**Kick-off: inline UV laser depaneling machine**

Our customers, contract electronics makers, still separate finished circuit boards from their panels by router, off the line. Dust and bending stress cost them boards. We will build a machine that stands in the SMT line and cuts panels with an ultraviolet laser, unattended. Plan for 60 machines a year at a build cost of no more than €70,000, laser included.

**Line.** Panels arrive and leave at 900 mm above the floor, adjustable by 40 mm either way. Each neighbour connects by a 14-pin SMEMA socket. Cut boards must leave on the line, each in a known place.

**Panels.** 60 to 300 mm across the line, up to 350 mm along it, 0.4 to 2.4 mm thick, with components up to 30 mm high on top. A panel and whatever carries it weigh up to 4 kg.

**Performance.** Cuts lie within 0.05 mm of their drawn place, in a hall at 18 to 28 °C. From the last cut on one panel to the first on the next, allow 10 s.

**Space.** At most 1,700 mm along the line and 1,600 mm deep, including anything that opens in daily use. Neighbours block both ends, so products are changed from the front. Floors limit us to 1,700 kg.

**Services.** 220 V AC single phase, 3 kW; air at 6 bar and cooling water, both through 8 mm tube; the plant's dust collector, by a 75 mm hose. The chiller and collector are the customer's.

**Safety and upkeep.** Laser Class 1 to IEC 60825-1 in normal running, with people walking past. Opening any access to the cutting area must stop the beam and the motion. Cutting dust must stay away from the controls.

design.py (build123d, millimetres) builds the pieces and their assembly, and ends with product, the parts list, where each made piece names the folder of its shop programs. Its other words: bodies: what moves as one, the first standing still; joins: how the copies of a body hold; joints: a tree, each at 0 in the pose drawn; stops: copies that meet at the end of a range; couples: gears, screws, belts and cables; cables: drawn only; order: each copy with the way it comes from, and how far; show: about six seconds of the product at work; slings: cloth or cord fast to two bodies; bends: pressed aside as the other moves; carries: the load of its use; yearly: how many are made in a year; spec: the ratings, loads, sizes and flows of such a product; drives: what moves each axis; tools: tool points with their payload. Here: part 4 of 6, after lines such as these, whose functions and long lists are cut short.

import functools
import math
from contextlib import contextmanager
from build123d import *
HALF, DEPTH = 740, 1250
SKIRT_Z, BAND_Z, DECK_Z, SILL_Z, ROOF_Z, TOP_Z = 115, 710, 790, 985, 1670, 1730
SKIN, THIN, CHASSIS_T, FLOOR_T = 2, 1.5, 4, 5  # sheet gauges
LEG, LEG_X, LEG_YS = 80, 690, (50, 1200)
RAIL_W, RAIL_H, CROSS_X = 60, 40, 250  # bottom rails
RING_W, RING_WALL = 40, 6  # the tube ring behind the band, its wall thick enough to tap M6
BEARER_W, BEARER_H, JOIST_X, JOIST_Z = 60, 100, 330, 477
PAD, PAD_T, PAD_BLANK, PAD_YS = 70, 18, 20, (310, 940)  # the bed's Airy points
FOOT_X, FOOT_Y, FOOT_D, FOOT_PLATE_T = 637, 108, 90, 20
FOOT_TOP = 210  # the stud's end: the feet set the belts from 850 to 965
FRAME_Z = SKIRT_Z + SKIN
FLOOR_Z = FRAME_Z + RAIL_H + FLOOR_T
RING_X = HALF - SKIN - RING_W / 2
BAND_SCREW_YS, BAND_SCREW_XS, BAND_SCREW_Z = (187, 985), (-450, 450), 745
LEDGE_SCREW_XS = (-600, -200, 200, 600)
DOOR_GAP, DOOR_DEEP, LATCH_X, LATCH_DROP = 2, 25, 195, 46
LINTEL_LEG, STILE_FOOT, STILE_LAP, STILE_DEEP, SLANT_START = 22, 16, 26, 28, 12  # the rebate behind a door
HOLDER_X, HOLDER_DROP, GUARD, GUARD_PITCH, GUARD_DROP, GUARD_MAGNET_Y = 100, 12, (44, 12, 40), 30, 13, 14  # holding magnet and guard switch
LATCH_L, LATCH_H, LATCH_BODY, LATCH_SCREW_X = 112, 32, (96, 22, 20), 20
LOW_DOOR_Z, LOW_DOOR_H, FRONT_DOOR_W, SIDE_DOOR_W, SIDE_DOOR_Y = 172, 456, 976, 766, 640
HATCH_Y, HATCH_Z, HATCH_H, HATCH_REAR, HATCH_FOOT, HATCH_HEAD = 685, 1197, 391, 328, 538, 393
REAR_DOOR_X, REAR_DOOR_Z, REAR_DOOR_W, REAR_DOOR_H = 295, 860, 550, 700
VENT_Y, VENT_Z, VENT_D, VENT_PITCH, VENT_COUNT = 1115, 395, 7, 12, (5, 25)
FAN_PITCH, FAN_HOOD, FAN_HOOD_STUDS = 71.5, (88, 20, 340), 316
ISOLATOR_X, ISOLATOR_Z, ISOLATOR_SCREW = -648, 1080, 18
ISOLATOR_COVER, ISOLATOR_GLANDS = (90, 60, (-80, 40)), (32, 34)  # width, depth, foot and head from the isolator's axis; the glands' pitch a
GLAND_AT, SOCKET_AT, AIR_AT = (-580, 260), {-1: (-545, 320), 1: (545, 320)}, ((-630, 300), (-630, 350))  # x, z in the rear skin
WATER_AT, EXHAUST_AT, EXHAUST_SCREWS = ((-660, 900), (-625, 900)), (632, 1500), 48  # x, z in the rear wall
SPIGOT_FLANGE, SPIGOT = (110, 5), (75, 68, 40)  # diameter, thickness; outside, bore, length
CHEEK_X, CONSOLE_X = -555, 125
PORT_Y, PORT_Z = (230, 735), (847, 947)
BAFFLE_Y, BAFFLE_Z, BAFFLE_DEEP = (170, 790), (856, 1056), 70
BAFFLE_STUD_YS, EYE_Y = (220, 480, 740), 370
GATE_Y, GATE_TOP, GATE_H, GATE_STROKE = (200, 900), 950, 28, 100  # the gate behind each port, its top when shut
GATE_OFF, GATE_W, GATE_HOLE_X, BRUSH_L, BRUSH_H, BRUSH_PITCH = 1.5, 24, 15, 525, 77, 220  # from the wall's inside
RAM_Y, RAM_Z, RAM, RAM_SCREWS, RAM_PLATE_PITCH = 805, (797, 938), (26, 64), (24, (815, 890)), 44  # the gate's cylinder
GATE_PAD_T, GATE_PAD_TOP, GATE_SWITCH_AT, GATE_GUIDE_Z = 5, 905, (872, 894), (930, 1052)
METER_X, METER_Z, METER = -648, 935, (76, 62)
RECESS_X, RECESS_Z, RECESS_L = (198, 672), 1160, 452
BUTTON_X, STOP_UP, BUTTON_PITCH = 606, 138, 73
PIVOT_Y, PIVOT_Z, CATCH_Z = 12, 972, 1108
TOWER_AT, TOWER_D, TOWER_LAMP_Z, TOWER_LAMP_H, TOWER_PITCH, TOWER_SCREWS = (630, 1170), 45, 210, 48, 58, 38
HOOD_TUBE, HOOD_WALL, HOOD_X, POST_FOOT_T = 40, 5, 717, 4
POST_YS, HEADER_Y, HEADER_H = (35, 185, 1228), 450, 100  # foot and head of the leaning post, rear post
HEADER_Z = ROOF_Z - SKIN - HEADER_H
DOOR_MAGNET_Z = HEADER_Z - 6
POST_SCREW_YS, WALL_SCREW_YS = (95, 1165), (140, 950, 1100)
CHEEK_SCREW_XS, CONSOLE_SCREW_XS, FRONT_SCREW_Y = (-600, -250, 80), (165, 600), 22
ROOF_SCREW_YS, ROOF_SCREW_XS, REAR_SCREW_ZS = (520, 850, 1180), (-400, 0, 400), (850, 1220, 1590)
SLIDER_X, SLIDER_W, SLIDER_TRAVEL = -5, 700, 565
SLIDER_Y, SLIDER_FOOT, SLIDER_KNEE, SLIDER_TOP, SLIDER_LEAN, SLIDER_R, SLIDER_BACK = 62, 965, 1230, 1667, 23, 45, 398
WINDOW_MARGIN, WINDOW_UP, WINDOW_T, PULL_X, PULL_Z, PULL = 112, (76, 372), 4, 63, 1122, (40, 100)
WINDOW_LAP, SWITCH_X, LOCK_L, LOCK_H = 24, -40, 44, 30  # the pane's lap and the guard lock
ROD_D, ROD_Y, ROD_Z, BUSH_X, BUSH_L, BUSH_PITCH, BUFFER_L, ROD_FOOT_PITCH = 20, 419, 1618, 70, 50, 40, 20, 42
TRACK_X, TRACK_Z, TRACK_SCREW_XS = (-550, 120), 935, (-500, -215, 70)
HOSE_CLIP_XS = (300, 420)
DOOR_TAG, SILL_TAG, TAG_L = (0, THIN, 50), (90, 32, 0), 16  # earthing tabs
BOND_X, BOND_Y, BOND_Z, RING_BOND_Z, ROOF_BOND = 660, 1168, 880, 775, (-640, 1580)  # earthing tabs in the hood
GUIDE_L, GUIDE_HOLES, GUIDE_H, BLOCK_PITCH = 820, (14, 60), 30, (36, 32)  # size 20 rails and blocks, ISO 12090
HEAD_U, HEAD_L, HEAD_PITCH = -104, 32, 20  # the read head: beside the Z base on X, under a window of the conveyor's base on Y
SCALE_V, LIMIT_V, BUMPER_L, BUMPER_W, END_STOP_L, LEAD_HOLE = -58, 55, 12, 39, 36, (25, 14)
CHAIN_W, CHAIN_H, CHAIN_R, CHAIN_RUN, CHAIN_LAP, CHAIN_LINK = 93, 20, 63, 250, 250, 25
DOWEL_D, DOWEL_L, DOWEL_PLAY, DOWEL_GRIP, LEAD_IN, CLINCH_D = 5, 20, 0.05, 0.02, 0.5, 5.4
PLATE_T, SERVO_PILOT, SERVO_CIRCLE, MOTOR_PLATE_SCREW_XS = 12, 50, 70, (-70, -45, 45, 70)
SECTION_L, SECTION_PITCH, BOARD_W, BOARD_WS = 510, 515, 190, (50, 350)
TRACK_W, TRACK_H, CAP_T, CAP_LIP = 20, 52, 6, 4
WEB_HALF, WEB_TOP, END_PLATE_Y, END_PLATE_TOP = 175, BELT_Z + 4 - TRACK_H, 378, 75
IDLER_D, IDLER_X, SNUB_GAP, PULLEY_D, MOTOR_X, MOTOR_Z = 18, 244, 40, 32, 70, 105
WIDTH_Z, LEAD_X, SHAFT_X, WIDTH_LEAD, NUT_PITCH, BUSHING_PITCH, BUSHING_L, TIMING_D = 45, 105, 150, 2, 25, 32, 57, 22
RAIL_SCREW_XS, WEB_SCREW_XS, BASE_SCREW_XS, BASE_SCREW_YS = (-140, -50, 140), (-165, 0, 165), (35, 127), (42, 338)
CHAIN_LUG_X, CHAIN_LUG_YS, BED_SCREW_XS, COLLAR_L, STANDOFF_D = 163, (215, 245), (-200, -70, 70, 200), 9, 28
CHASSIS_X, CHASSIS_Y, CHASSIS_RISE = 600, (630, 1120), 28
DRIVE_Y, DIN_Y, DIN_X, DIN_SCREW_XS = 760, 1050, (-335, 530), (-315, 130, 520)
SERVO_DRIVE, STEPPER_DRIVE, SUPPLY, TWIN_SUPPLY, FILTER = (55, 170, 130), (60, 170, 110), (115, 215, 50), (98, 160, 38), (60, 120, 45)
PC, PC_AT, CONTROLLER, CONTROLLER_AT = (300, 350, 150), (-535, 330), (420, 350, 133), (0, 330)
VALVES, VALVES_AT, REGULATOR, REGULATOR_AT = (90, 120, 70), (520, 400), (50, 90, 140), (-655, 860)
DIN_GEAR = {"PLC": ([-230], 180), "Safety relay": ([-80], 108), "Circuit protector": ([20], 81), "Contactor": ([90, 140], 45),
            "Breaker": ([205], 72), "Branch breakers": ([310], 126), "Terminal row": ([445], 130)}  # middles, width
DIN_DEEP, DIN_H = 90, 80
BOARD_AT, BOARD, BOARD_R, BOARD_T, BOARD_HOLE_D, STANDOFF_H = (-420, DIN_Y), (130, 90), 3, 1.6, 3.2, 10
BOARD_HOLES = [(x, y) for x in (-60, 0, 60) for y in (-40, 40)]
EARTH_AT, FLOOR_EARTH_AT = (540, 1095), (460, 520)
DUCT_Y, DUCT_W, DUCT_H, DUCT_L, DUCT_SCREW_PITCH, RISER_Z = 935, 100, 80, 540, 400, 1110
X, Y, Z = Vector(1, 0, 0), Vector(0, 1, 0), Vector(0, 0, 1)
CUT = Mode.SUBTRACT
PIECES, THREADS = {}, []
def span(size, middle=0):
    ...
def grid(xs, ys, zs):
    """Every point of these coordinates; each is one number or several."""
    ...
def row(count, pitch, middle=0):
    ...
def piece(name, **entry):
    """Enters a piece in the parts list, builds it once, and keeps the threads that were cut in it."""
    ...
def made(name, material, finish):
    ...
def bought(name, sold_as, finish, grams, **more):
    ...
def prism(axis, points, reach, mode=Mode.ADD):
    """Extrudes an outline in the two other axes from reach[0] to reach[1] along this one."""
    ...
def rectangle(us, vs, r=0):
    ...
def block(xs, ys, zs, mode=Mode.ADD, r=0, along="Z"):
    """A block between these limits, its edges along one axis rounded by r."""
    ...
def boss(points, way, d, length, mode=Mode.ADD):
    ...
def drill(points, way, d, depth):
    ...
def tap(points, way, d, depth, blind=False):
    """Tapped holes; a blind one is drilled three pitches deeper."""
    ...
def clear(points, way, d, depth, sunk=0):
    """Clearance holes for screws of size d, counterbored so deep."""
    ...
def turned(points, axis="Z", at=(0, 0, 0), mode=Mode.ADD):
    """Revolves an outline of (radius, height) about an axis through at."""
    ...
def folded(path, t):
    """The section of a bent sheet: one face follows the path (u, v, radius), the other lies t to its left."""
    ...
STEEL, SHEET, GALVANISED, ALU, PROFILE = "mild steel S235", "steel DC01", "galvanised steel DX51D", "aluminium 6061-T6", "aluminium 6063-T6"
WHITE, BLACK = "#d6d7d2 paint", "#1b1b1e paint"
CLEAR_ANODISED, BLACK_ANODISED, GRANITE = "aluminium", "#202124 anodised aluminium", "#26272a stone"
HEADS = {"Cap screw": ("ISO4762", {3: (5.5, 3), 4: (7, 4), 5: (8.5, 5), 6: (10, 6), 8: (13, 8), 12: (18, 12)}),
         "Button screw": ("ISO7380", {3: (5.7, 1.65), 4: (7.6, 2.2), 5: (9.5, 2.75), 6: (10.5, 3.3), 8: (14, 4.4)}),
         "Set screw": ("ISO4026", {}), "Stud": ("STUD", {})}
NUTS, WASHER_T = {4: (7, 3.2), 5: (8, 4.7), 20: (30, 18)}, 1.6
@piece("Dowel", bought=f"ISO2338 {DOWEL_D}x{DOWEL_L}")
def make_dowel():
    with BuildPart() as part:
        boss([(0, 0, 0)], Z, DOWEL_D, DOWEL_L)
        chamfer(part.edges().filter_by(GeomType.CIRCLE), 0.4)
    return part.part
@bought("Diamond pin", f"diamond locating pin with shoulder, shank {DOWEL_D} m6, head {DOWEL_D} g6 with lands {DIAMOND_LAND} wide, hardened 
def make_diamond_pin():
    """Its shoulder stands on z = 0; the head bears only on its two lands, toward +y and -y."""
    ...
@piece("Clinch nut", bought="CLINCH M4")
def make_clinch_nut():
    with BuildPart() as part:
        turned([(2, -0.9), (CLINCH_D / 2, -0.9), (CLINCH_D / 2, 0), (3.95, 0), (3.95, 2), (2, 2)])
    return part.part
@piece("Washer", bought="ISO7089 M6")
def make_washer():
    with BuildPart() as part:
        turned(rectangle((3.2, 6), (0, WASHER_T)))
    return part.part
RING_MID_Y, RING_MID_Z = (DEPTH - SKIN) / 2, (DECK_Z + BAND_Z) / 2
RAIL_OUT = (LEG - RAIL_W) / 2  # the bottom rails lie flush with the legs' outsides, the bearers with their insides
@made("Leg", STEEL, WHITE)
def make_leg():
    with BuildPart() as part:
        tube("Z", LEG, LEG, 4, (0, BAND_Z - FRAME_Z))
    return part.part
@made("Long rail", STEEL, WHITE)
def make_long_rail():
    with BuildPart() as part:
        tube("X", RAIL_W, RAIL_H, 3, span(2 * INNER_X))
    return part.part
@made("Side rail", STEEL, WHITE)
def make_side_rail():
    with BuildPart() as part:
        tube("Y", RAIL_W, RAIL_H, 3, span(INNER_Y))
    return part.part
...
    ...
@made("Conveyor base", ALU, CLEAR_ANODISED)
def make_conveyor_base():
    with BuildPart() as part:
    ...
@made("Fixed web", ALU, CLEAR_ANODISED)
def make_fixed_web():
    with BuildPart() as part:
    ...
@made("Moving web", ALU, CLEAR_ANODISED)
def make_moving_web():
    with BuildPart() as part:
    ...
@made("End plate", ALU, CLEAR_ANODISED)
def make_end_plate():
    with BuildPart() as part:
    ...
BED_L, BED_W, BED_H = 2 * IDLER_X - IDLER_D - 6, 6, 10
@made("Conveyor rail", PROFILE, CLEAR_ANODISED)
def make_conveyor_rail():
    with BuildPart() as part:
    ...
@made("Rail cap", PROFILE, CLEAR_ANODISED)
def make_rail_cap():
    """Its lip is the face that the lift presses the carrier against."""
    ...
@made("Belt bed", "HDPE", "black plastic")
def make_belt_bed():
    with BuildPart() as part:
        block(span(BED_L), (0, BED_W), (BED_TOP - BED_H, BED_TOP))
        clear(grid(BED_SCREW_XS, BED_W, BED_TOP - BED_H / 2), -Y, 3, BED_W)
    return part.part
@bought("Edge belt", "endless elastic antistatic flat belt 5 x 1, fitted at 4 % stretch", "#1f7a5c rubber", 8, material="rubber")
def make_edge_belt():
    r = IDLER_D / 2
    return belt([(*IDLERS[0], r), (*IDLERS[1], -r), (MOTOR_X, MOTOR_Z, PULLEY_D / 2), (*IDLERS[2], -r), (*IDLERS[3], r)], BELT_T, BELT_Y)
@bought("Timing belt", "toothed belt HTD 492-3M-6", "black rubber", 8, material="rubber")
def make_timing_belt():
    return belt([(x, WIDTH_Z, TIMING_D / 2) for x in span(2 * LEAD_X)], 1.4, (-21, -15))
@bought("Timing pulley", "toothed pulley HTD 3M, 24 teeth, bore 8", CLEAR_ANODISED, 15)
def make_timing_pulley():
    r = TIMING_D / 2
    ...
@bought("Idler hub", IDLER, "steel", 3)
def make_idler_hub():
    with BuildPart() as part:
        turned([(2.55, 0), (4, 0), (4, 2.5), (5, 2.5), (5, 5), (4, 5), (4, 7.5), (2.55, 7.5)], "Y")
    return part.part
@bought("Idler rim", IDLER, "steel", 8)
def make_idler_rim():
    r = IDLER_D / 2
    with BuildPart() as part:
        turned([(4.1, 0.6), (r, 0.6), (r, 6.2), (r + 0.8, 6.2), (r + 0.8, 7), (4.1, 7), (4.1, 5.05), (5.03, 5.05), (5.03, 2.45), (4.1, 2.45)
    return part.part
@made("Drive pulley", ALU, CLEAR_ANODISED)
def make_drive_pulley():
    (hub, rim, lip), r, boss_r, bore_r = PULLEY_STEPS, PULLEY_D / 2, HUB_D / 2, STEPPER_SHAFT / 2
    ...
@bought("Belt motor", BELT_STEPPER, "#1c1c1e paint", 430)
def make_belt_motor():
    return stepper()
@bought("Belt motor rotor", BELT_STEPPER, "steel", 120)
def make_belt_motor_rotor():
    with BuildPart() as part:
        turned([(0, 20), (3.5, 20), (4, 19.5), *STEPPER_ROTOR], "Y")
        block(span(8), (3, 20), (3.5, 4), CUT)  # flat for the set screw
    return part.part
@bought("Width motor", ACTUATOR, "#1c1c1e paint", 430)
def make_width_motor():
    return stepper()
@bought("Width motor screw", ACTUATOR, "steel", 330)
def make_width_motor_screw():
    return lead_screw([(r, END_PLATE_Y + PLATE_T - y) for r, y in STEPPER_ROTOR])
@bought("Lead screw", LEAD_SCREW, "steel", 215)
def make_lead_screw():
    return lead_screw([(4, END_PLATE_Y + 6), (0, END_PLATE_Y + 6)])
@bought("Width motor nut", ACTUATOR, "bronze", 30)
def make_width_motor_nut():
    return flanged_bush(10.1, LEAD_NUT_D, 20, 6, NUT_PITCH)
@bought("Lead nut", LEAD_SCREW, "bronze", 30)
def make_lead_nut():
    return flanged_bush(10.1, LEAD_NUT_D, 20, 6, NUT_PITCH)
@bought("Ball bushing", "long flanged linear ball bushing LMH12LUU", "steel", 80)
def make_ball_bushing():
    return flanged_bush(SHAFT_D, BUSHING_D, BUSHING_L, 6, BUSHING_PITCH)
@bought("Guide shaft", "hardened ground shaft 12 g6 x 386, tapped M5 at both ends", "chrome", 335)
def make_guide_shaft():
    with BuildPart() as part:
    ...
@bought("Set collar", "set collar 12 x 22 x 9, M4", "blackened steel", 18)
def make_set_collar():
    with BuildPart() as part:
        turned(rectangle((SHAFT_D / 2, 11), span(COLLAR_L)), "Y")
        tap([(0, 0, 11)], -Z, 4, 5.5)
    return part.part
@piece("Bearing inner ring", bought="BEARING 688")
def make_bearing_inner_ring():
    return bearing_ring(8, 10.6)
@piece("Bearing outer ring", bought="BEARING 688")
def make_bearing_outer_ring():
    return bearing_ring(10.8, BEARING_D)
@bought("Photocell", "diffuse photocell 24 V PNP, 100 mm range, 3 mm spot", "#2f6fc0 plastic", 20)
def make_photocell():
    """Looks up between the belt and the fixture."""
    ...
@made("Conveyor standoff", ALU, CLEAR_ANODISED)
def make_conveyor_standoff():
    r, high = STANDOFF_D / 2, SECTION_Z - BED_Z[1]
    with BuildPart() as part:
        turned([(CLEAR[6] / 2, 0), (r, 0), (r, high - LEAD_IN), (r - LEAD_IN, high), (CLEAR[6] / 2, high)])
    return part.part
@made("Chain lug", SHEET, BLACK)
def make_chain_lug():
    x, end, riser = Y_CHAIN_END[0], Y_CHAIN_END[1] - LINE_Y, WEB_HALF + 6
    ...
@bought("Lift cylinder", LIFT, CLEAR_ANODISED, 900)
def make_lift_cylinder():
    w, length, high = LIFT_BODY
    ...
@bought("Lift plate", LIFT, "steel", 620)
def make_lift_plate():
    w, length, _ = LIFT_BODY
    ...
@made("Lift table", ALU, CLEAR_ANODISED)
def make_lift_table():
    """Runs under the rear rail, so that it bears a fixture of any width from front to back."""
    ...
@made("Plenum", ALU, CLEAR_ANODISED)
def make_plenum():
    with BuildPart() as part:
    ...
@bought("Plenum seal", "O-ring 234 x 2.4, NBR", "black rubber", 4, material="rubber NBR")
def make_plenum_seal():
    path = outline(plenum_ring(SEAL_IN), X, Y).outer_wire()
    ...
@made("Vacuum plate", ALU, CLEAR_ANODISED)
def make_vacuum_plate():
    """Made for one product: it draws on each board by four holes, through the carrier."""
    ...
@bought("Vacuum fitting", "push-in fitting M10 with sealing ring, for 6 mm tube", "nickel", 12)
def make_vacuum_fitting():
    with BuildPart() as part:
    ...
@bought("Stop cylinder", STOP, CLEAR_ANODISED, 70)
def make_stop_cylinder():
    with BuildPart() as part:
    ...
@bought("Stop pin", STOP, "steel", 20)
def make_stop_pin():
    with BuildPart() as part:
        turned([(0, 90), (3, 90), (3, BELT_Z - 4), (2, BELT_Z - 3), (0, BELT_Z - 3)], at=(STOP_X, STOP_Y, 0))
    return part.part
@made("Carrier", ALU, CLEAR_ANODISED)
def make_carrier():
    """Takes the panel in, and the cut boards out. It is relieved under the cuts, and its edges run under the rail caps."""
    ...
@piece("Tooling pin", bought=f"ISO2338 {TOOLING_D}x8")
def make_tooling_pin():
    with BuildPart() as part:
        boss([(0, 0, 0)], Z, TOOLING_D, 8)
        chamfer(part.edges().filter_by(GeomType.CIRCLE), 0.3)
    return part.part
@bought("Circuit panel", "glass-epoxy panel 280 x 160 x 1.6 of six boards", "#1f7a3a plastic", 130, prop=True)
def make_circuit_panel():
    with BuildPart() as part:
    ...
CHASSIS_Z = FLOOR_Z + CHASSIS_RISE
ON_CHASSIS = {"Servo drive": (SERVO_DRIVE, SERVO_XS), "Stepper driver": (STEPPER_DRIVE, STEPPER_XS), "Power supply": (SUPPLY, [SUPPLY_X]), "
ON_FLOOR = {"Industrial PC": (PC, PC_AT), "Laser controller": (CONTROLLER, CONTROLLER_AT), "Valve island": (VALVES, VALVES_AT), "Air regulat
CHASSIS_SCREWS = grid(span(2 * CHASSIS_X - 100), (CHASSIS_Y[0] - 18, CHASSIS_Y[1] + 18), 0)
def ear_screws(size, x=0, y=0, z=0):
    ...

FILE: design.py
def board_posts(z):
    return [(BOARD_AT[0] + x, BOARD_AT[1] + y, z) for x, y in BOARD_HOLES]


DUCT_SCREW_XS = [x for middle in span(DUCT_L) for x in span(DUCT_SCREW_PITCH, middle)]
FLOOR_SCREWS = CHASSIS_SCREWS + [p for size, at in ON_FLOOR.values() for p in ear_screws(size, *at)]


@made("Chassis", GALVANISED, "zinc steel")
def make_chassis():
    (front, back), t = CHASSIS_Y, CHASSIS_T
    top = CHASSIS_RISE - t
    with BuildPart() as part:
        prism("X", folded([(front - 32, 0), (front + t, 0, 2 * t), (front + t, top, t), (back - t, top, t), (back - t, 0, 2 * t), (back + 32, 0)], t), span(2 * CHASSIS_X))
        clear(CHASSIS_SCREWS, Z, 5, t)
        tap([p for size, xs in ON_CHASSIS.values() for x in xs for p in ear_screws(size, x, DRIVE_Y, CHASSIS_RISE)] + grid(DIN_SCREW_XS, DIN_Y, CHASSIS_RISE), -Z, 4, t)
        tap(grid(DUCT_SCREW_XS, DUCT_Y, CHASSIS_RISE) + [(*EARTH_AT, CHASSIS_RISE)], -Z, 4, t)
        drill(board_posts(CHASSIS_RISE), -Z, 4.2, t)
    return part.part


def case(size, screw, ribs=0):
    """A unit's case on two mounting ears, with cooling slots in one side and its terminals on top."""
    w, length, high = size
    with BuildPart() as part:
        block(span(w), span(length), (0, high - 8), r=2)
        block(span(w), span(length + 30), (0, 2), r=2)
        for y in span(length / 2):
            block(span(w - 12), span(length / 2 - 16, y), (high - 8, high))
        for y in row(ribs, (length - 20) / max(ribs, 1)):
            block((w / 2 - 6, w / 2), span(5, y), (8, high - 18), CUT)
        clear(ear_screws(size), Z, screw, 2)
    return part.part


@bought("Servo drive", "servo drive 230 V 750 W, 3 A, 9 A peak, safe torque off, thermistor input, 24 V brake output", "#2e3033 plastic", 1100)
def make_servo_drive():
    return case(SERVO_DRIVE, 4, 10)


@bought("Stepper driver", "three-axis indexing stepper driver 24 V, 3 A an axis, RS-485, with stall detection", "#17181a paint", 700)
def make_stepper_driver():
    return case(STEPPER_DRIVE, 4, 8)


@bought("Power supply", "power supply 230 V to 24 V 25 A, 600 W, fused", CLEAR_ANODISED, 1300)
def make_power_supply():
    return case(SUPPLY, 4, 12)


@bought("Scanner supply", "power supply 230 V to +-15 V 4 A, 120 W, fused", CLEAR_ANODISED, 600)
def make_scanner_supply():
    return case(TWIN_SUPPLY, 4, 10)


@bought("Line filter", "mains filter 250 V 20 A", "zinc steel", 500)
def make_line_filter():
    return case(FILTER, 4)


@bought("Industrial PC", "industrial PC 230 V 250 W with motion, scanner, light and camera cards", "#cfd0cc paint", 9000)
def make_industrial_pc():
    return case(PC, 5, 18)


@bought("Laser controller", "laser diode and Q-switch controller 230 V 600 W, with interlock input", "#25272a paint", 11000)
def make_laser_controller():
    return case(CONTROLLER, 5, 18)


@bought("Valve island", "valve island 24 V 6 W: dump valve, five solenoid valves, vacuum ejector and vacuum switch", "#b9bcbf plastic", 700)
def make_valve_island():
    return case(VALVES, 5, 3)


@bought("Air regulator", "filter regulator 6 bar with gauge and pressure switch, on its foot", "#b9bcbf paint", 450)
def make_air_regulator():
    w, length, high = REGULATOR
    with BuildPart() as part:
        block(span(w), span(length + 30), (0, 2), r=2)
        turned([(0, 2), (19, 2), (19, 70), (0, 70)])
        block(span(w), span(w), (70, 110), r=4)
        boss([(0, 0, 110)], Z, 30, high - 110)
        boss([(w / 2, 0, 90)], X, 38, 16)
        clear(ear_screws(REGULATOR), Z, 5, 2)
    return part.part


@bought("Wiring duct", "slotted PVC wiring duct 100 x 80 x 540", "#8d9094 plastic", 380, material="PVC")
def make_wiring_duct():
    with BuildPart() as part:
        prism("X", folded([(-DUCT_W / 2, DUCT_H), (-DUCT_W / 2, 0), (DUCT_W / 2, 0), (DUCT_W / 2, DUCT_H)], 2), span(DUCT_L))
        with Locations(*grid(row(DUCT_L // 20 - 1, 20), 0, DUCT_H)):
            Box(8, DUCT_W, 2 * DUCT_H - 24, mode=CUT)
        clear(grid(span(DUCT_SCREW_PITCH), 0, 0), Z, 4, 2)
    return part.part


@bought("DIN rail", "top-hat rail 35 x 7.5, IEC 60715", "zinc steel", 260)
def make_din_rail():
    with BuildPart() as part:
        prism("X", folded([(-17.5, 6.5), (-13.5, 6.5), (-13.5, 0), (13.5, 0), (13.5, 6.5), (17.5, 6.5)], 1), DIN_X)
        clear(grid(DIN_SCREW_XS, 0, 0), Z, 4, 1)
    return part.part


def rail_gear(name):
    """Switchgear that snaps on the 35 mm rail: a nose between two rows of terminals."""
    half = [(17.6, 7.5), (17.6, 6.4), (16.9, 6.4), (17.6, 3), (DIN_DEEP / 2, 3), (DIN_DEEP / 2, DIN_H - 20), (22, DIN_H - 20), (22, DIN_H)]
    w = DIN_GEAR[name][1]
    with BuildPart() as part:
        prism("X", half + [(-y, z) for y, z in half[::-1]], span(w))
        drill(grid(row(w // 9, 9), span(DIN_DEEP - 16), DIN_H - 20), -Z, 7, 3)
    return part.part


@bought("PLC", "PLC 24 V 10 W, 24 inputs, 24 outputs, RS-485, Ethernet", "#d8d9d4 plastic", 600)
def make_plc():
    return rail_gear("PLC")


@bought("Safety relay", "configurable safety relay 24 V, 20 inputs, 8 two-channel outputs, manual reset, contactor monitoring", "#e3c81e plastic", 450)
def make_safety_relay():
    return rail_gear("Safety relay")


@bought("Contactor", "contactor 4-pole 25 A, coil 24 V, with mirror contact", "#55585c plastic", 380)
def make_contactor():
    return rail_gear("Contactor")


@bought("Breaker", "circuit breaker 2-pole 16 A, curve C, with residual-current trip", "#e8e8e4 plastic", 420)
def make_breaker():
    return rail_gear("Breaker")


@bought("Branch breakers", "seven circuit breakers 1-pole and neutral 6 A, curve C, on a busbar", "#e8e8e4 plastic", 800)
def make_branch_breakers():
    return rail_gear("Branch breakers")


@bought("Circuit protector", "electronic circuit protector 24 V, eight channels of 1 to 6 A", "#55585c plastic", 250)
def make_circuit_protector():
    return rail_gear("Circuit protector")


@bought("Terminal row", "row of rail terminals 4 mm2: mains, earth and 24 V", "#8d9094 plastic", 300)
def make_terminal_row():
    return rail_gear("Terminal row")


@bought("Earth lug", "earthing ring terminal M4 with locking teeth, 4 mm2", "tin", 2)
def make_earth_lug():
    with BuildPart() as part:
        block((-6, 22), span(12), (0, 1), r=5)
        boss([(16, 0, 0)], Z, 6, 9)
        clear([(0, 0, 0)], Z, 4, 1)
    return part.part


@piece("Board standoff", bought=f"STANDOFF M3x{STANDOFF_H + CHASSIS_T}")
def make_board_standoff():
    with BuildPart() as part:
        turned(rectangle((1.5, 2.1), (0, STANDOFF_H + CHASSIS_T)))
    return part.part


@made("Interface board", "FR4", "green plastic")
def make_interface_board():
    """Drives the tower lamps and valves for the PLC, and makes and reads the two SMEMA handshakes."""
    with BuildPart() as part:
        block(span(BOARD[0]), span(BOARD[1]), (0, BOARD_T), r=BOARD_R)
        drill([(x, y, 0) for x, y in BOARD_HOLES], Z, BOARD_HOLE_D, BOARD_T)
    return part.part


# ---------------------------------------------------------------- putting it together
AT, BODIES, JOINS, ORDER = {}, {"frame": []}, [], []
JOINTS, COUPLES, DRIVES, STOPS, SLINGS, BENDS, DOORS = [], [], [], [], [], [], []
PLACES, ON_BODY, STEPS = [Location()], ["frame"], [ORDER]


def point(p):
    """A point of the sub-assembly in hand, in the machine's coordinates."""
    return [round(v, 4) for v in (PLACES[-1] * Pos(Vector(p))).position]


def heading(way):
    return [round(a - b, 4) for a, b in zip(point(way), point((0, 0, 0)))]


@contextmanager
def on(place=Location(), body=None):
    """What follows is placed from this datum, and moves with this body."""
    PLACES.append(PLACES[-1] * place)
    ON_BODY.append(body or ON_BODY[-1])
    yield
    PLACES.pop()
    ON_BODY.pop()


def put(copies, way=Z, travel=100, **how):
    """A step of assembly: these copies come from that way, or along a path."""
    if "path" in how:
        STEPS[-1].append({"put": copies, "path": [heading(move) for move in how["path"]]})
    elif "in_place" in how:
        STEPS[-1].append({"put": copies, **how})
    else:
        STEPS[-1].append({"put": copies, "from": heading(way), "travel": travel, **how})


@contextmanager
def group(name, way=Z, travel=100, **how):
    """What follows is built aside, and then put in as one."""
    STEPS.append([])
    yield
    steps = STEPS.pop()
    STEPS[-1].append({"group": name, "steps": steps})
    put(["@" + name], way, travel, **how)


def copy(name, place=Location(), body=None):
    AT.setdefault(name, []).append(PLACES[-1] * (place if isinstance(place, Location) else Pos(Vector(place))))
    label = f"{name}-{len(AT[name])}"
    BODIES.setdefault(body or ON_BODY[-1], []).append(label)
    return label


def fit(name, places=Location(), way=Z, travel=100, body=None, **how):
    """Places one copy, or a list of them, in one step."""
    many = isinstance(places, list)
    copies = [copy(name, place, body) for place in (places if many else [places])]
    put(copies, way, travel, **how)
    return copies if many else copies[0]


def facing(at, way):
    return Location(Plane(origin=at, z_dir=way))

def screw(kind, d, length, points, way, body=None, out=2, then=()):
    """Screws whose heads bear at these points and whose shanks point that way; taken out, they come so far clear and then go on by these moves.
    Set screws, and all screws on what moves, go in with medium thread locker."""
    name = f"{kind} screw M{d}x{length}"
    PIECES[name] = {"bought": f"{HEADS[kind + ' screw'][0]} M{d}x{length}"}
    return fit(name, [facing(p, -way) for p in points], -way, length + out, body, **({"path": [-way * (length + out), *then]} if then else {}))


def studs(length, points, way, sheet):
    """Clinch studs M4, flush with the sheet's far face and painted with it. They go into the sheet before it is welded, but are listed where they are used"""
    name = f"Stud M4x{length}"
    PIECES[name] = {"bought": f"STUD M4x{length}", "finish": WHITE}
    for stud in fit(name, [facing(p, way) for p in points], -way, length + 2):
        join("press", stud, sheet)


def clinch_nuts(points, way, sheet):
    """On the face that looks this way."""
    join("press", sheet, *fit("Clinch nut", [facing(p, way) for p in points], way, 6))


def earth_tag(at, way, sheet):
    join("weld", fit("Earth tag", facing(at, way), way, 20), sheet)


def band_screws(points, way):
    fit("Washer", [facing(p, -way) for p in points], -way, 20)
    screw("Button", 6, 12, [Vector(p) - way * WASHER_T for p in points], way)


def dowels(points, into):
    """They stand half out of the face at z = 0."""
    join("press", into, *fit("Dowel", [Vector(p) - Z * DOWEL_L / 2 for p in points], travel=20))


def nuts(d, points, way, travel=12):
    PIECES[f"Nut M{d}"] = {"bought": f"ISO4032 M{d}"}
    return fit(f"Nut M{d}", [facing(p, way) for p in points], way, travel)


def join(how, first, *others):
    JOINS.extend([first, other, how] for other in others)


def joint(name, kind, moves, at, axis, reach=None, **more):
    JOINTS.append({"name": name, "type": kind, "on": more.pop("base", ON_BODY[-1]), "moves": moves, "at": point(at), "axis": heading(axis), **({"range": list(reach)} if reach else {}), **more})


def drive(name, by, rated, peak, speed, **more):
    DRIVES.append({"joint": name, "by": by, "rated": rated, "peak": peak, "speed": speed, **more})


def wall(side, along, z):
    """A place on the outside of the cabinet, with +y inward."""
    return {"front": Pos(along, 0, z), "right": Pos(HALF, along, z) * Rot(Z=90), "left": Pos(-HALF, along, z) * Rot(Z=-90), "rear": Pos(along, DEPTH, z) * Rot(Z=180)}[side]


SIDES, HOLDERS = {-1: "left", 1: "right"}, {}


def door_strips(place, height, sheet, kind="Door", sill_x=0, lintel_x=0, stiles=()):
    """The rebate round an opening, and the magnet that holds its door; a door of the cutting chamber has stiles and a guard switch too."""
    with on(place):
        foot, head = fit(f"{kind} sill", (sill_x, 0, 0), Y, 15), fit(f"{kind} lintel", (lintel_x, 0, height), Y, 15)
        join("weld", sheet, foot, head, *[fit(f"{kind} stile", at, Y, 40) for at in stiles])
        earth_tag(SILL_TAG, Z, foot)
        with on(Pos(lintel_x, 0, height)):
            HOLDERS[tuple(point((-lintel_x, 0, -height)))] = fit("Door holder", (HOLDER_X, 0, -HOLDER_DROP), -Z, 20)
            screw("Button", 4, 8, [(HOLDER_X, DOOR_DEEP + SKIN, -HOLDER_DROP)], -Y)
            if stiles:
                studs(20, grid(span(GUARD_PITCH), DOOR_DEEP, -GUARD_DROP), Y, head)
                fit("Guard switch", (0, DOOR_DEEP + SKIN, -GUARD_DROP), Y, 20)
                nuts(4, grid(span(GUARD_PITCH), DOOR_DEEP + SKIN + GUARD[1], -GUARD_DROP), Y)


def edge_stile(x, height, lean=0, start=0):
    """The place of a stile on the edge that rises from x and leans so far toward the door's middle."""
    side = math.copysign(1, x)
    return Pos(X=x) * Rot(Y=-side * lean) * Pos(Z=start + height / 2 + SKIN) * Rot(Y=90 - 90 * side)


def hatch_strips(side, sheet):
    stiles = [edge_stile(side * HATCH_REAR, HATCH_H), edge_stile(-side * HATCH_FOOT, HATCH_H, HATCH_SLANT, SLANT_START)]
    door_strips(wall(SIDES[side], HATCH_Y, HATCH_Z), HATCH_H, sheet, "Hatch", side * HATCH_SILL_X, side * HATCH_LINTEL_X, stiles)


def guard_magnet(sheet, t):
    """Hangs under a flange t thick, whose top is z = 0."""
    studs(10, grid(span(GUARD_PITCH), 0, 0), -Z, sheet)
    fit("Guard magnet", (0, 0, -t), -Z, 12)
    nuts(4, grid(span(GUARD_PITCH), 0, -t - 3), -Z)


def panel_fitting(name, nut, place):
    with on(place):
        fit(name, way=-Y, travel=50)
        fit(nut, (0, SKIN, 0), Y, 110)


def hang_door(name, place, height, guard_x=None):
    DOORS.append(place)
    with on(place):
        with group(f"door {len(DOORS)}", -Y, 70, turn={"at": point((0, 0, 0)), "axis": heading(X), "angle": 30}):
            door = fit(name)
            earth_tag(DOOR_TAG, Y, door)
            if guard_x is not None:
                with on(Pos(guard_x, GUARD_MAGNET_Y, height)):
                    guard_magnet(door, THIN)
        join("magnet", door, HOLDERS[tuple(point((0, 0, 0)))])
        latches = grid(span(2 * LATCH_X), 0, height - LATCH_DROP)
        fit("Latch", latches, -Y, 30)
        fit("Latch cam", latches, Y, 41)
        screw("Button", 4, 12, [(x + dx, LATCH_BODY[2] + 4, z) for x, _, z in latches for dx in span(2 * LATCH_SCREW_X)], -Y, out=20)
    return door


def build_base():
    """The frame and its skins are MIG welded, stitched from inside, and coated as one."""
    rail_z, middle = FRAME_Z + RAIL_H / 2, DEPTH / 2
    with group("base weldment"):
        legs = fit("Leg", grid(span(2 * LEG_X), LEG_YS, FRAME_Z))
        longs = fit("Long rail", grid(0, (LEG_YS[0] - RAIL_OUT, LEG_YS[1] + RAIL_OUT), rail_z), Z, 700)
        sides = fit("Side rail", grid(span(2 * (LEG_X + RAIL_OUT)), middle, rail_z), Z, 700)
        for k in (0, 1):
            join("weld", longs[k], legs[k], legs[k + 2])
            join("weld", sides[k], legs[2 * k], legs[2 * k + 1])
        for rail in fit("Cross rail", grid(span(2 * CROSS_X), middle, rail_z)):
            join("weld", rail, *longs)
        for i, sx in enumerate((-1, 1)):
            for k, sy in enumerate((-1, 1)):
                turn = Rot(0, 180 * (sx < 0), 0) * Rot(180 * (sy > 0), 0, 0) * Pos(0, 0, -FOOT_PLATE_T / 2)
                join("weld", fit("Foot plate", Pos(sx * FOOT_X, middle + sy * (middle - FOOT_Y), FRAME_Z + 6 + FOOT_PLATE_T / 2) * turn), longs[k], sides[i], legs[2 * i + k])
        join("weld", fit("Floor", (0, 0, FLOOR_Z), Z, 700), *longs, *sides)
        bearers = fit("Bearer", grid(0, (LEG_YS[0] + RAIL_OUT, LEG_YS[1] - RAIL_OUT), JOIST_Z - BEARER_H / 2), Z, 400)
        for k in (0, 1):
            join("weld", bearers[k], legs[k], legs[k + 2])
        for x in span(2 * JOIST_X):
            joist = fit("Joist", (x, middle, JOIST_Z - LEG / 2))
            join("weld", joist, *bearers, *fit("Bed pad", grid(x, PAD_YS, JOIST_Z)))
        ends = [fit("Front ring tube", (0, RING_W / 2, RING_MID_Z)), fit("Rear ring tube", (0, DEPTH - SKIN - RING_W / 2, RING_MID_Z))]
        rings = fit("Side ring tube", grid(span(2 * RING_X), RING_MID_Y, RING_MID_Z))
        for k in (0, 1):
            join("weld", ends[k], legs[k], legs[k + 2], *rings)
        for side, ring in zip(SIDES, rings):
            earth_tag((side * (RING_X - RING_W / 2), BOND_Y, RING_BOND_Z), -X * side, ring)
        earth_tag((BOND_X, DEPTH - SKIN - RING_W, RING_BOND_Z), -Y, ends[1])
        skins = {}
        for k, side in enumerate((-1, 1)):
            with group(f"{SIDES[side]} skin", X * side):
                skins[side] = fit(f"{SIDES[side].title()} skin")
                door_strips(wall(SIDES[side], SIDE_DOOR_Y, LOW_DOOR_Z), LOW_DOOR_H, skins[side])
            join("weld", skins[side], sides[k], rings[k])
        for k, (side, way) in enumerate((("front", -Y), ("rear", Y))):
            with group(f"{side} skin", way):
                skin = fit(f"{side.title()} skin")
                door_strips(wall(side, 0, LOW_DOOR_Z), LOW_DOOR_H, skin)
            join("weld", skin, longs[k], ends[k], *skins.values())
    feet = grid(span(2 * FOOT_X), (FOOT_Y, DEPTH - FOOT_Y), 0)
    for k, foot in enumerate(feet):
        with group(f"foot {k + 1}", -Z, FOOT_TOP - SKIRT_Z + 5):
            fit("Levelling foot", foot)
            nuts(20, [Vector(foot) + Z * (FRAME_Z + 6 - NUTS[20][1])], Z, FOOT_TOP - SKIRT_Z + 15)
    with group("ledge", -Y):
        bar, top = fit("Ledge bar", (0, 0, RING_MID_Z)), fit("Ledge top", (0, 0, DECK_Z))
        fascia, soffit = fit("Ledge fascia", way=-Y, travel=150), fit("Ledge soffit", way=-Z)
        join("weld", top, bar, fascia)
        join("weld", soffit, fascia)
    screw("Cap", 8, 16, grid(LEDGE_SCREW_XS, RING_WALL, RING_MID_Z), -Y, out=RING_W)
    fit("Rear band", (0, DEPTH, RING_MID_Z), Y)
    band_screws(grid(BAND_SCREW_XS, DEPTH, BAND_SCREW_Z), -Y)
    for side, name in SIDES.items():
        fit("Side band", (side * (HALF - SKIN / 2), 0, RING_MID_Z), X * side)
        band_screws(grid(side * HALF, BAND_SCREW_YS, BAND_SCREW_Z), -X * side)
        with on(wall(name, VENT_Y, VENT_Z) * Pos(Y=SKIN)):  # the left fan blows in, the right one out
            studs(30, grid(0, -SKIN, span(FAN_HOOD_STUDS)), Y, skins[side])
            join("glue", fit("Filter mat", way=Y, travel=60), skins[side])  # self-adhesive hook-and-loop tape
            with group(f"{name} fan", Y, 60), on(Pos(Y=FAN_HOOD[1])):
                studs(35, grid(span(FAN_PITCH), -THIN, span(FAN_PITCH)), Y, fit("Fan hood", Rot(Z=180)))
                fit("Fan", way=Y, travel=40)
                nuts(4, grid(span(FAN_PITCH), 25, span(FAN_PITCH)), Y)
            nuts(4, grid(0, FAN_HOOD[1], span(FAN_HOOD_STUDS)), Y, 40)
        panel_fitting("Line socket", "Socket nut", wall("rear", *SOCKET_AT[side]))
    for at in AIR_AT:
        panel_fitting("Bulkhead", "Bulkhead nut", wall("rear", *at))
    panel_fitting("Mains gland", "Socket nut", wall("rear", *GLAND_AT))


def build_hood_frame():
    with group("hood frame", Z, 1000):
        rails, rear_posts = [], []
        for side in (-1, 1):
            x = side * HOOD_X
            feet = fit("Post foot", [Pos(side * RING_X, POST_SCREW_YS[0], DECK_Z), Pos(side * RING_X, POST_SCREW_YS[1], DECK_Z) * Rot(Z=180)])
            posts = [fit("Front post", Pos(x, POST_YS[0], HOOD_FOOT_Z) * Rot(X=-POST_LEAN)), fit("Rear post", (x, POST_YS[2], HOOD_FOOT_Z))]
            rails.append(fit("Roof rail", (x, 0, HOOD_RAIL_Z)))
            rear_posts.append(posts[1])
            for foot, post in zip(feet, posts):
                join("weld", post, foot, rails[-1])
        join("weld", fit("Header", (0, HEADER_Y + HOOD_TUBE / 2, HEADER_Z + HEADER_H / 2)), *rails)
        join("weld", fit("Rear roof rail", (0, POST_YS[2], REAR_RAIL_ZS[1])), *rails)
        join("weld", fit("Rear foot rail", (0, POST_YS[2], REAR_RAIL_ZS[0]), Y), *rear_posts)
    screw("Cap", 6, 12, grid(span(2 * RING_X), POST_SCREW_YS, HOOD_FOOT_Z), -Z)
    with on(Pos(SWITCH_X, HEADER_Y + HOOD_TUBE / 2, HEADER_Z)):
        lock = fit("Door switch", way=-Z, travel=20)
        screw("Cap", 4, 40, grid(span(GUARD_PITCH), 0, -LOCK_H), Z)
    with on(Pos(0, HEADER_Y + HOOD_TUBE / 2, HEADER_Z)):
        fit("Hose clip", grid(HOSE_CLIP_XS, 0, 0), -Z, 20)
        screw("Button", 4, 8, grid(HOSE_CLIP_XS, 0, -2), Z)
    return lock


def build_sliding_door(lock):
    bush_xs = (SLIDER_X + BUSH_X, SLIDER_X + SLIDER_W - BUSH_X)
    with on(Pos(0, ROD_Y, ROD_Z)):
        with group("door guide", -Y):
            rod, buffers, bushings = fit("Door rod"), [], []
            for side, x, end in zip((-1, 1), bush_xs, ROD_FOOT_XS):
                bushings.append(fit("Door bushing", (x, 0, 0), X * side, 700, "door"))
                buffers.append(fit("Door buffer", (end - side * (10 + BUFFER_L / 2), 0, 0), X * side))
                join("clamp", rod, fit("Rod support", (end, 0, 0), X * side))
                join("press", rod, buffers[-1])
        screw("Cap", 6, 16, grid(ROD_FOOT_XS, HEADER_Y - ROD_Y - 10, span(ROD_FOOT_PITCH)), Y)
        STOPS.extend({"joint": "door", "at": at, "between": list(pair)} for at, pair in zip((-SLIDER_TRAVEL, 0), zip(bushings, buffers)))
    with on(Pos(SLIDER_X, 0, 0), "door"):
        with group("sliding door", -Y, 400):
            door = fit("Sliding door")
            join("weld", door, fit("Door rib", way=-X), fit("Door rib", (SLIDER_W - SKIN, 0, 0), X))
            with on(SLOPE):
                studs(15, window_studs(0), Y, door)
                fit("Door window", way=Y, travel=20)
                fit("Window frame", way=Y, travel=20)
                nuts(4, window_studs(2 * SKIN + WINDOW_T), Y)
            join("snap", fit("Door pull", (PULL_X, SLIDER_Y, PULL_Z), -Y, 40), door)
            with on(Pos(DOOR_MAGNET_X, SLIDER_BACK, DOOR_MAGNET_Z)):
                magnet = fit("Door magnet", way=Y)
                screw("Button", 4, 10, grid(span(GUARD_PITCH), -SKIN, 0), Y)
        screw("Button", 6, 12, [p for x in (BUSH_X, SLIDER_W - BUSH_X) for p in grid(span(BUSH_PITCH, x), SLIDER_BACK - SKIN, span(BUSH_PITCH, ROD_Z))], Y, then=[-Z * 120])
    joint("door", "slide", "door", (bush_xs[0], ROD_Y, ROD_Z), X, (-SLIDER_TRAVEL, 0), holds_by=[lock, magnet])  # the lock holds it shut, 15 behind the left jamb


def build_console():
    right, console = fit("Right wall"), fit("Console", way=-X)
    join("weld", console, right, fit("Jamb", (CONSOLE_X, 0, 0), -X))
    hatch_strips(1, right)
    with on(PANEL):
        panel = fit("Monitor panel", way=Y, travel=50)
    for cheek in fit("Recess cheek", grid((RECESS_X[0] - SKIN, RECESS_X[1]), 0, 0), Y, 50):
        join("weld", cheek, panel, console)
    join("weld", fit("Niche", Pos(NICHE_MID, NICHE_BACK + SKIN, 0) * Rot(Z=180), Y, 50), console)
    with on(PANEL):
        studs(10, screen_studs(0), Y, panel)
        fit("Monitor", way=Y, travel=20)
        nuts(4, screen_studs(SKIN + 2), Y)
        for k in (1, 2, 3):
            panel_fitting("Push button", "Operator nut", Pos(BUTTON_X, 0, STOP_UP + k * BUTTON_PITCH))
        fit("Stop guard", (BUTTON_X, 0, STOP_UP), -Y)
        panel_fitting("Emergency stop", "Operator nut", Pos(BUTTON_X, 0, STOP_UP))
    with on(Pos(NICHE_MID, 0, 0)):
        fit("Large grommet", (KEYBOARD_HOLE[0], NICHE_BACK, KEYBOARD_HOLE[1]), -Y, 10)
        catch = fit("Tray catch", (0, 0, CATCH_Z), -Y)
        screw("Button", 3, 8, grid(span(30), NICHE_BACK + SKIN, CATCH_Z), -Y)
        tray = fit("Tray", (0, PIVOT_Y, TRAY_Z), -Y, body="tray")
        for side in (-1, 1):
            _, stop = fit("Tray pin", [facing((side * NICHE_W / 2, y, z), -X * side) for y, z in TRAY_PINS], -X * side, 16)
            nuts(5, [(side * (NICHE_W / 2 + SKIN), y, z) for y, z in TRAY_PINS], X * side)
        join("glue", tray, fit("Keyboard", (-40, -62, TRAY_Z + SKIN), body="tray", travel=20))  # self-adhesive hook-and-loop tape
        join("rests", fit("Mouse", (132, -62, TRAY_Z + SKIN), body="tray", travel=20), tray)
        joint("tray", "hinge", "tray", (0, PIVOT_Y, PIVOT_Z), -X, (0, 90), holds_by=[catch, tray])  # the catch holds it shut; open, its weight holds it on the stop pins
        STOPS.extend([{"joint": "tray", "at": 0, "between": [tray, stop]}, {"joint": "tray", "at": 90, "between": [tray, catch]}])
    return right


def build_gate(side, sheet):
    """The gate comes down over the port before the shutter may open."""
    name, inward = f"{SIDES[side]} gate", -X * side

    def inside(y):
        return on(Pos(side * (HALF - SKIN), y, 0) * Rot(Z=90 + 90 * side))

    guide = wall(SIDES[side], GATE_Y[0], sum(GATE_GUIDE_Z) / 2) * Rot(Y=90 + 90 * side)
    join("weld", sheet, fit("Gate pad", (side * (HALF - SKIN - GATE_PAD_T / 2), RAM_Y, 0), inward, 20), fit("Gate guide", guide, inward, 20))
    with group(name, path=[Y * (STILE_LAP + 5), inward * 60]):
        with inside(RAM_Y):
            ram = unit(("Gate cylinder",), ("Gate ram", Location(), name))
            joint(name, "slide", name, (RAM_X, 0, RAM_Z[1]), Z, (-GATE_STROKE, 0))
            drive(name, ram, 80, 90, 200)
        with on(body=name):
            with group(f"{name} leaf", Z, 150):
                with inside(GATE_MID):
                    leaf = fit(name.capitalize())
                    studs(10, brush_studs(GATE_OFF, -side), X, leaf)
                with inside(sum(PORT_Y) / 2):
                    brush = fit("Gate brush", way=X, travel=12)
                with inside(GATE_MID):
                    nuts(4, brush_studs(GATE_OFF + SKIN + THIN, -side), X)
                with inside(GATE_SWITCH_AT[0]), on(Pos(GATE_HOLE_X, 0, GATE_Z) * Rot(Z=90)):
                    guard_magnet(leaf, SKIN)
            with inside(RAM_Y):
                screw("Button", 4, 8, grid(GATE_HOLE_X, span(RAM_PLATE_PITCH), GATE_Z), -Z)
    with inside(RAM_Y):
        screw("Cap", 4, 30, ram_screws(GATE_PAD_T + RAM[0]), -X)
    with on(wall(SIDES[side], *GATE_SWITCH_AT) * Pos(Y=SKIN + GATE_PAD_T)):
        fit("Guard switch", way=Y, travel=20)
        screw("Cap", 4, 16, grid(span(GUARD_PITCH), GUARD[1], 0), -Y)
    for piece_name in ("Conveyor rail", "Rail cap", "Belt bed", "Edge belt"):
        BENDS.extend([brush, f"{piece_name}-{k + 1}"] for k, at in enumerate(AT[piece_name]) if side * at.position.X > SECTION_L / 2)


def line_wall(side, sheet):
    build_gate(side, sheet)
    studs(10, grid(side * HALF, BAFFLE_STUD_YS, BAFFLE_STUD_Z), -X * side, sheet)
    earth_tag((side * (HALF - SKIN), BOND_Y, BOND_Z), -X * side, sheet)
    with group(f"{SIDES[side]} baffle", -X * side, 30):
        baffle = fit("Port baffle", Pos(side * (HALF - SKIN), sum(BAFFLE_Y) / 2, 0) * Rot(Z=90 + 90 * side))
        clinch_nuts(grid(side * EYE_X, span(44, EYE_Y), BAFFLE_Z[1] - SKIN), -Z, baffle)
    nuts(4, grid(side * (HALF - 2 * SKIN), BAFFLE_STUD_YS, BAFFLE_STUD_Z), -X * side)
    with on(Pos(side * EYE_X, EYE_Y, BAFFLE_Z[1])):
        fit("Port photocell", way=-X * side)
        screw("Button", 4, 8, grid(0, span(44), 3), -Z)
    return hang_door(f"{SIDES[side].title()} hatch", wall(SIDES[side], HATCH_Y, HATCH_Z), HATCH_H, side * HATCH_LINTEL_X)


def build_isolator():
    """Fitted through the doorway: with the cover on, the left side could not slide past its post."""
    _, deep, (foot, _) = ISOLATOR_COVER
    pitch, gland_y = ISOLATOR_GLANDS
    with on(wall("front", ISOLATOR_X, ISOLATOR_Z)):
        isolator = fit("Isolator", path=[Y * 85, X * 350, -Y * 500])
        fit("Isolator plate", way=-Y)
        screw("Button", 4, 12, grid(span(2 * ISOLATOR_SCREW), -4, span(2 * ISOLATOR_SCREW)), Y)
        join("press", isolator, fit("Isolator handle", way=-Y))
        with group("isolator cover", path=[Y * 70, X * 350, Z * 60, -Y * 500]), on(Pos(Y=SKIN + deep) * Rot(Z=180)):
            cover = fit("Isolator cover")
            earth_tag((0, SKIN, foot + 30), Y, cover)
            for x in span(pitch):
                with on(Pos(x, SKIN + deep - gland_y, foot) * Rot(X=90)):
                    fit("Mains gland", way=-Y, travel=50)
                    fit("Socket nut", (0, SKIN, 0), Y, 12)
        nuts(4, isolator_studs(2 * SKIN), Y)


def build_hood():
    """Each side is a weldment, TIG welded and ground flush, that slides over the conveyor's ends and is screwed down from inside."""
    with group("left side", path=[-X * 45, -Y * 50, -X * 65, -Y * 700]):
        left, cheek = fit("Left wall"), fit("Cheek", way=X)
        join("weld", cheek, left, fit("Jamb", (CHEEK_X - SKIN, 0, 0), X))
        hatch_strips(-1, left)
        earth_tag((SKIN - HALF, BOND_Y, ROOF_BOND[1]), X, left)
        clinch_nuts(grid(TRACK_SCREW_XS, SILL_BACK - SKIN, TRACK_Z + 12), -Y, cheek)  # pressed in before the sill is bent
        join("snap", fit("Climate meter", (METER_X, 0, METER_Z), -Y, 40), cheek)
        studs(10, placed(Pos(ISOLATOR_X, 0, ISOLATOR_Z), isolator_studs(0)), Y, cheek)
        line_wall(-1, left)
    with group("console side", path=[X * 45, -Y * 50, X * 65, -Y * 700]):
        line_wall(1, build_console())
    for x, y, z in grid(CHEEK_SCREW_XS + CONSOLE_SCREW_XS, FRONT_SCREW_Y, DECK_Z + SKIN) + grid(span(2 * RING_X), WALL_SCREW_YS[0], DECK_Z + SKIN):
        screw("Cap", 6, 12, [(x, y, z)], -Z, then=[Y * (150 - y), X * (CHEEK_X / 2 - x), Z * 400, -Y * 400])  # through the doorway
    for side in SIDES:
        screw("Cap", 6, 12, grid(side * RING_X, WALL_SCREW_YS[1:], DECK_Z + SKIN), -Z, then=[-X * side * 40, Z * 1000])
    build_isolator()
    fit("Door track", (0, SILL_BACK, TRACK_Z), path=[-Z * 15, Y * 20, X * 200, Y * 1300])
    screw("Button", 4, 12, grid(TRACK_SCREW_XS, SILL_BACK + 6, TRACK_Z + 12), -Y, then=[X * 200, Y * 1300])
    with group("rear wall", Y):
        rear = fit("Rear wall")
        clinch_nuts(exhaust_screws(DEPTH - SKIN), -Y, rear)
        earth_tag((BOND_X, DEPTH - SKIN, BOND_Z), -Y, rear)
        for x in span(2 * REAR_DOOR_X):
            door_strips(wall("rear", x, REAR_DOOR_Z), REAR_DOOR_H, rear, stiles=[edge_stile(edge, REAR_DOOR_H) for edge in span(REAR_DOOR_W)])
            hang_door("Rear door", wall("rear", x, REAR_DOOR_Z), REAR_DOOR_H, 0)
        for at in WATER_AT:
            panel_fitting("Bulkhead", "Bulkhead nut", wall("rear", *at))
        panel_fitting("Hose gland", "Gland nut", Pos(EXHAUST_AT[0], DEPTH - SKIN, EXHAUST_AT[1]))
    screw("Button", 5, 10, REAR_WALL_SCREWS, -Y)
    fit("Exhaust spigot", Pos(EXHAUST_AT[0], DEPTH, EXHAUST_AT[1]) * Rot(X=-90), Y)
    screw("Button", 4, 10, exhaust_screws(DEPTH + SPIGOT_FLANGE[1]), -Y)
    with group("roof"):
        roof = fit("Roof", (0, 0, ROOF_Z))
        clinch_nuts(tower_screws(ROOF_Z - SKIN), -Z, roof)
        earth_tag((ROOF_BOND[0], BOND_Y, ROOF_Z - SKIN), -Z, roof)
    screw("Button", 5, 12, grid(span(2 * HOOD_X), ROOF_SCREW_YS, ROOF_Z) + grid(ROOF_SCREW_XS, POST_YS[2], ROOF_Z), -Z)
    with on(Pos(*TOWER_AT, ROOF_Z)):
        put([copy("Tower stem")] + [copy(f"{colour} lens", (0, 0, TOWER_LAMP_Z + k * TOWER_PITCH)) for k, colour in enumerate(("Green", "Amber", "Red"))])
    screw("Button", 4, 10, tower_screws(ROOF_Z + 4), -Z)


def hang_base_doors():
    for side in ("front", "rear"):
        hang_door("Front door", wall(side, 0, LOW_DOOR_Z), LOW_DOOR_H)
    for side in SIDES.values():
        hang_door("Side door", wall(side, SIDE_DOOR_Y, LOW_DOOR_Z), LOW_DOOR_H)


def lay_deck():
    ring = RING_X - RING_W / 2
    for side, name in SIDES.items():
        with group(f"{name} deck", Z, 600):
            fit(f"{name.title()} deck")
            fit(f"{name.title()} cable entry", travel=10)
        screw("Button", 6, 10, grid(side * (ring - SKIN), BAND_SCREW_YS, BAND_SCREW_Z), X * side)
    for place in (wall("front", 0, 0) * Pos(Y=RING_W), wall("rear", 0, 0) * Pos(Y=SKIN + RING_W)):
        with on(place):
            fit("End deck", travel=160)
            screw("Button", 6, 10, grid(BAND_SCREW_XS, SKIN, BAND_SCREW_Z), -Y)


def unit(*parts, way=Z, travel=100):
    """The parts (name, place, body) of one bought unit, put in together."""
    copies = [copy(*part) for part in parts]
    put(copies, way, travel)
    return copies


def follow(name, leader, between, **how):
    COUPLES.append({"follows": name, "drive": leader, "between": between, **how})


def earth_lug(at):
    fit("Earth lug", (*at, 0), travel=20)
    screw("Button", 4, 8, [(*at, 1)], -Z)


def build_electrics():
    with group("chassis", path=[Z * 25, -Y * 200, X * 1400]), on(Pos(Z=CHASSIS_Z)):
        chassis = fit("Chassis", (0, 0, -CHASSIS_RISE))
        join("press", chassis, *fit("Board standoff", board_posts(-CHASSIS_T), -Z, 20))
        fit("Interface board", (*BOARD_AT, STANDOFF_H))
        screw("Button", 3, 6, board_posts(STANDOFF_H + BOARD_T), -Z)
        for name, (size, xs) in ON_CHASSIS.items():
            fit(name, grid(xs, DRIVE_Y, 0))
            screw("Button", 4, 8, [p for x in xs for p in ear_screws(size, x, DRIVE_Y, 2)], -Z)
        for x in span(DUCT_L):
            fit("Wiring duct", (x, DUCT_Y, 0))
        screw("Button", 4, 8, grid(DUCT_SCREW_XS, DUCT_Y, 2), -Z)
        rail = fit("DIN rail", (0, DIN_Y, 0))
        screw("Button", 4, 8, grid(DIN_SCREW_XS, DIN_Y, 1), -Z)
        for name, (xs, _) in DIN_GEAR.items():
            for x in xs:
                join("snap", fit(name, (x, DIN_Y, 0)), rail)
        earth_lug(EARTH_AT)
    with on(Pos(Z=FLOOR_Z)):
        screw("Button", 5, 10, placed(Pos(Z=CHASSIS_T), CHASSIS_SCREWS), -Z)
        earth_lug(FLOOR_EARTH_AT)
        for name, (size, at) in ON_FLOOR.items():
            fit(name, (*at, 0), travel=700)
            screw("Button", 5, 8, ear_screws(size, *at, 2), -Z)


def end_of_travel(switch, stop):
    """A limit switch, and the bumper behind it."""
    with on(switch):
        fit("Limit switch")
        screw("Cap", 4, 12, placed(Pos(Z=4), LIMIT_SCREW), -Z)
    with on(stop):
        with group(f"end stop {len(AT['Limit switch'])}"):
            fit("End stop")
            bumper = fit("Bumper", (0, 0, BUMPER_W), -X, 20)
        screw("Cap", 5, 50, placed(Pos(Z=BUMPER_W + 1), END_STOP_SCREWS), -Z)
    return bumper


def build_stage(stage, granite, body, force):
    """Rails, magnets, scale and saddle on a granite face, between two limit switches and two bumpers."""
    name, at = stage["name"], stage["at"]
    fit("Guide rail", grid(0, span(stage["gauge"]), 0))
    screw("Cap", 5, 20, guide_screws(stage, 9), -Z)
    magnets = fit("Magnet track")
    screw("Cap", 4, 16, magnet_screws(6), -Z)
    join("glue", granite, fit("Scale tape"))
    side = math.copysign(1, at)
    # the saddle is run on from the rails' end with its blocks, which bear the magnets' pull before the coil reaches them
    with on(Pos(X=at), body), group(f"{name} saddle", X * side, (GUIDE_L + stage["length"]) / 2 - abs(at) + 10):
        saddle_plate = fit(f"{name} saddle")
        mover = fit(f"{name} coil", way=-Z)
        screw("Cap", 5, 30, coil_screws(SADDLE_TOP - 8), -Z)
        fit("Guide block", grid(span(stage["blocks"]), span(stage["gauge"]), 0), -Z, 20)
        screw("Cap", 5, 30, block_screws(stage, SADDLE_TOP - 15), -Z)
    with on(Pos(X=at), body):
        fit("Read head", way=-X, travel=stage["length"] / 2 + HEAD_U + HEAD_L)
        screw("Cap", 3, 25, head_screws(SADDLE_TOP - 20), -Z, out=20)
    joint(name, "slide", body, (at, 0, GUIDE_H), X, stage_range(stage))
    drive(name, [magnets, mover], force, 3 * force, 300)
    brackets = []
    for side, end, (switch, stop, bracket) in zip((-1, 1), stage_range(stage), stage_ends(stage)):
        STOPS.append({"joint": name, "at": end, "between": [saddle_plate, end_of_travel(switch, stop)]})
        with on(bracket):
            brackets.append(fit(f"{name} bellows bracket"))
            screw("Cap", 5, 12, placed(Pos(Z=SKIN), bracket_screws(stage)), -Z)
            fit("Small grommet", Pos(0, side * LEAD_HOLE[0], LEAD_HOLE[1]) * Rot(Z=-90), -X, 10)
    for end, bracket in zip({"X": ("Left", "Right"), "Y": ("Front", "Rear")}[name], brackets):
        bellows = fit(f"{end} bellows", body=body)
        join("glue", bellows, bracket, saddle_plate)  # self-adhesive hook-and-loop tape, which peels off for service
        SLINGS.append([bellows, "frame", body])
    return saddle_plate


def lay_chain(stage, datum, body, way):
    name, loop = f"{stage['name']} chain", chain_loop(stage)
    with on(datum):
        unit(("Chain run", (-stage["at"], 0, 0)), ("Chain loop", (loop, 0, 0), name), ("Chain run", (0, 0, 2 * CHAIN_R), body), way=way, travel=200)
        screw("Button", 4, 8, chain_screws(-stage["at"], 3), -Z)
        screw("Button", 4, 8, chain_screws(0, 2 * CHAIN_R + 3), -Z, body)
        joint(name, "slide", name, (loop, 0, CHAIN_R), X, [end / 2 for end in stage_range(stage)])
    COUPLES.append({"follows": name, "drive": stage["name"], "ratio": 0.5, "cable": True})  # the chain's own links roll its loop along

def build_rail(name):
    """A rail on its web, with its belt round two end idlers, two snub idlers and the motor's pulley."""
    pulley_body = f"{name} pulley"
    with on(Pos(MOTOR_X, -PLATE_T, MOTOR_Z)), group(f"{name} motor", -Y, 40):
        motor = unit(("Belt motor",), ("Belt motor rotor", Location(), pulley_body))
        pulley = fit("Drive pulley", (0, PLATE_T, 0), Y, 30, pulley_body)
        screw("Set", 4, 6, [(0, PLATE_T - 4.5, 9.5)], -Z, pulley_body)
    screw("Cap", 4, 12, stepper_screws(MOTOR_X, -6, MOTOR_Z), -Y, out=8)
    with group(f"{name} rail"):
        fit("Conveyor rail")
        fit("Belt bed", way=Y, travel=20)
        screw("Button", 3, 12, grid(BED_SCREW_XS, BED_W, BED_TOP - BED_H / 2), -Y)
        rims = [unit(("Idler hub", (x, 0, z)), ("Idler rim", (x, 0, z), f"{name} idler {k + 1}"), way=Y, travel=20)[1] for k, (x, z) in enumerate(IDLERS)]
        screw("Button", 5, 16, [(x, 7.5, z) for x, z in IDLERS], -Y)
    fit("Rail cap")
    screw("Cap", 5, 70, grid(RAIL_SCREW_XS, -PLATE_T / 2, RAIL_TOP + CAP_T), -Z)
    band = fit("Edge belt", in_place="wound")  # an endless belt, stretched over the pulleys from the open side
    forward = Y * heading(Y)[1]  # a turn about it feeds the panel toward +x
    joint(f"{name} belt", "hinge", pulley_body, (MOTOR_X, 0, MOTOR_Z), forward)
    drive(f"{name} belt", motor, 0.4, 0.6, 1040)
    for k, ((x, z), rim) in enumerate(zip(IDLERS, rims)):
        joint(f"{name} idler {k + 1}", "hinge", f"{name} idler {k + 1}", (x, 0, z), forward)
        follow(f"{name} idler {k + 1}", f"{name} belt", [rim, pulley], belt=band, **({"crossed": True} if z == SNUB_Z else {}))


def bearing(x, y, body):
    place = Pos(x, y, WIDTH_Z) * Rot(X=90)
    unit(("Bearing inner ring", place, body), ("Bearing outer ring", place), way=Y, travel=20)


def set_collar(y):
    """A ball bushing meets it at the end of the rear rail's travel."""
    fit("Set collar", (SHAFT_X, y, WIDTH_Z), Y, END_PLATE_Y + 20 - y)
    screw("Set", 4, 5, [(SHAFT_X, y, WIDTH_Z + 11)], -Z)
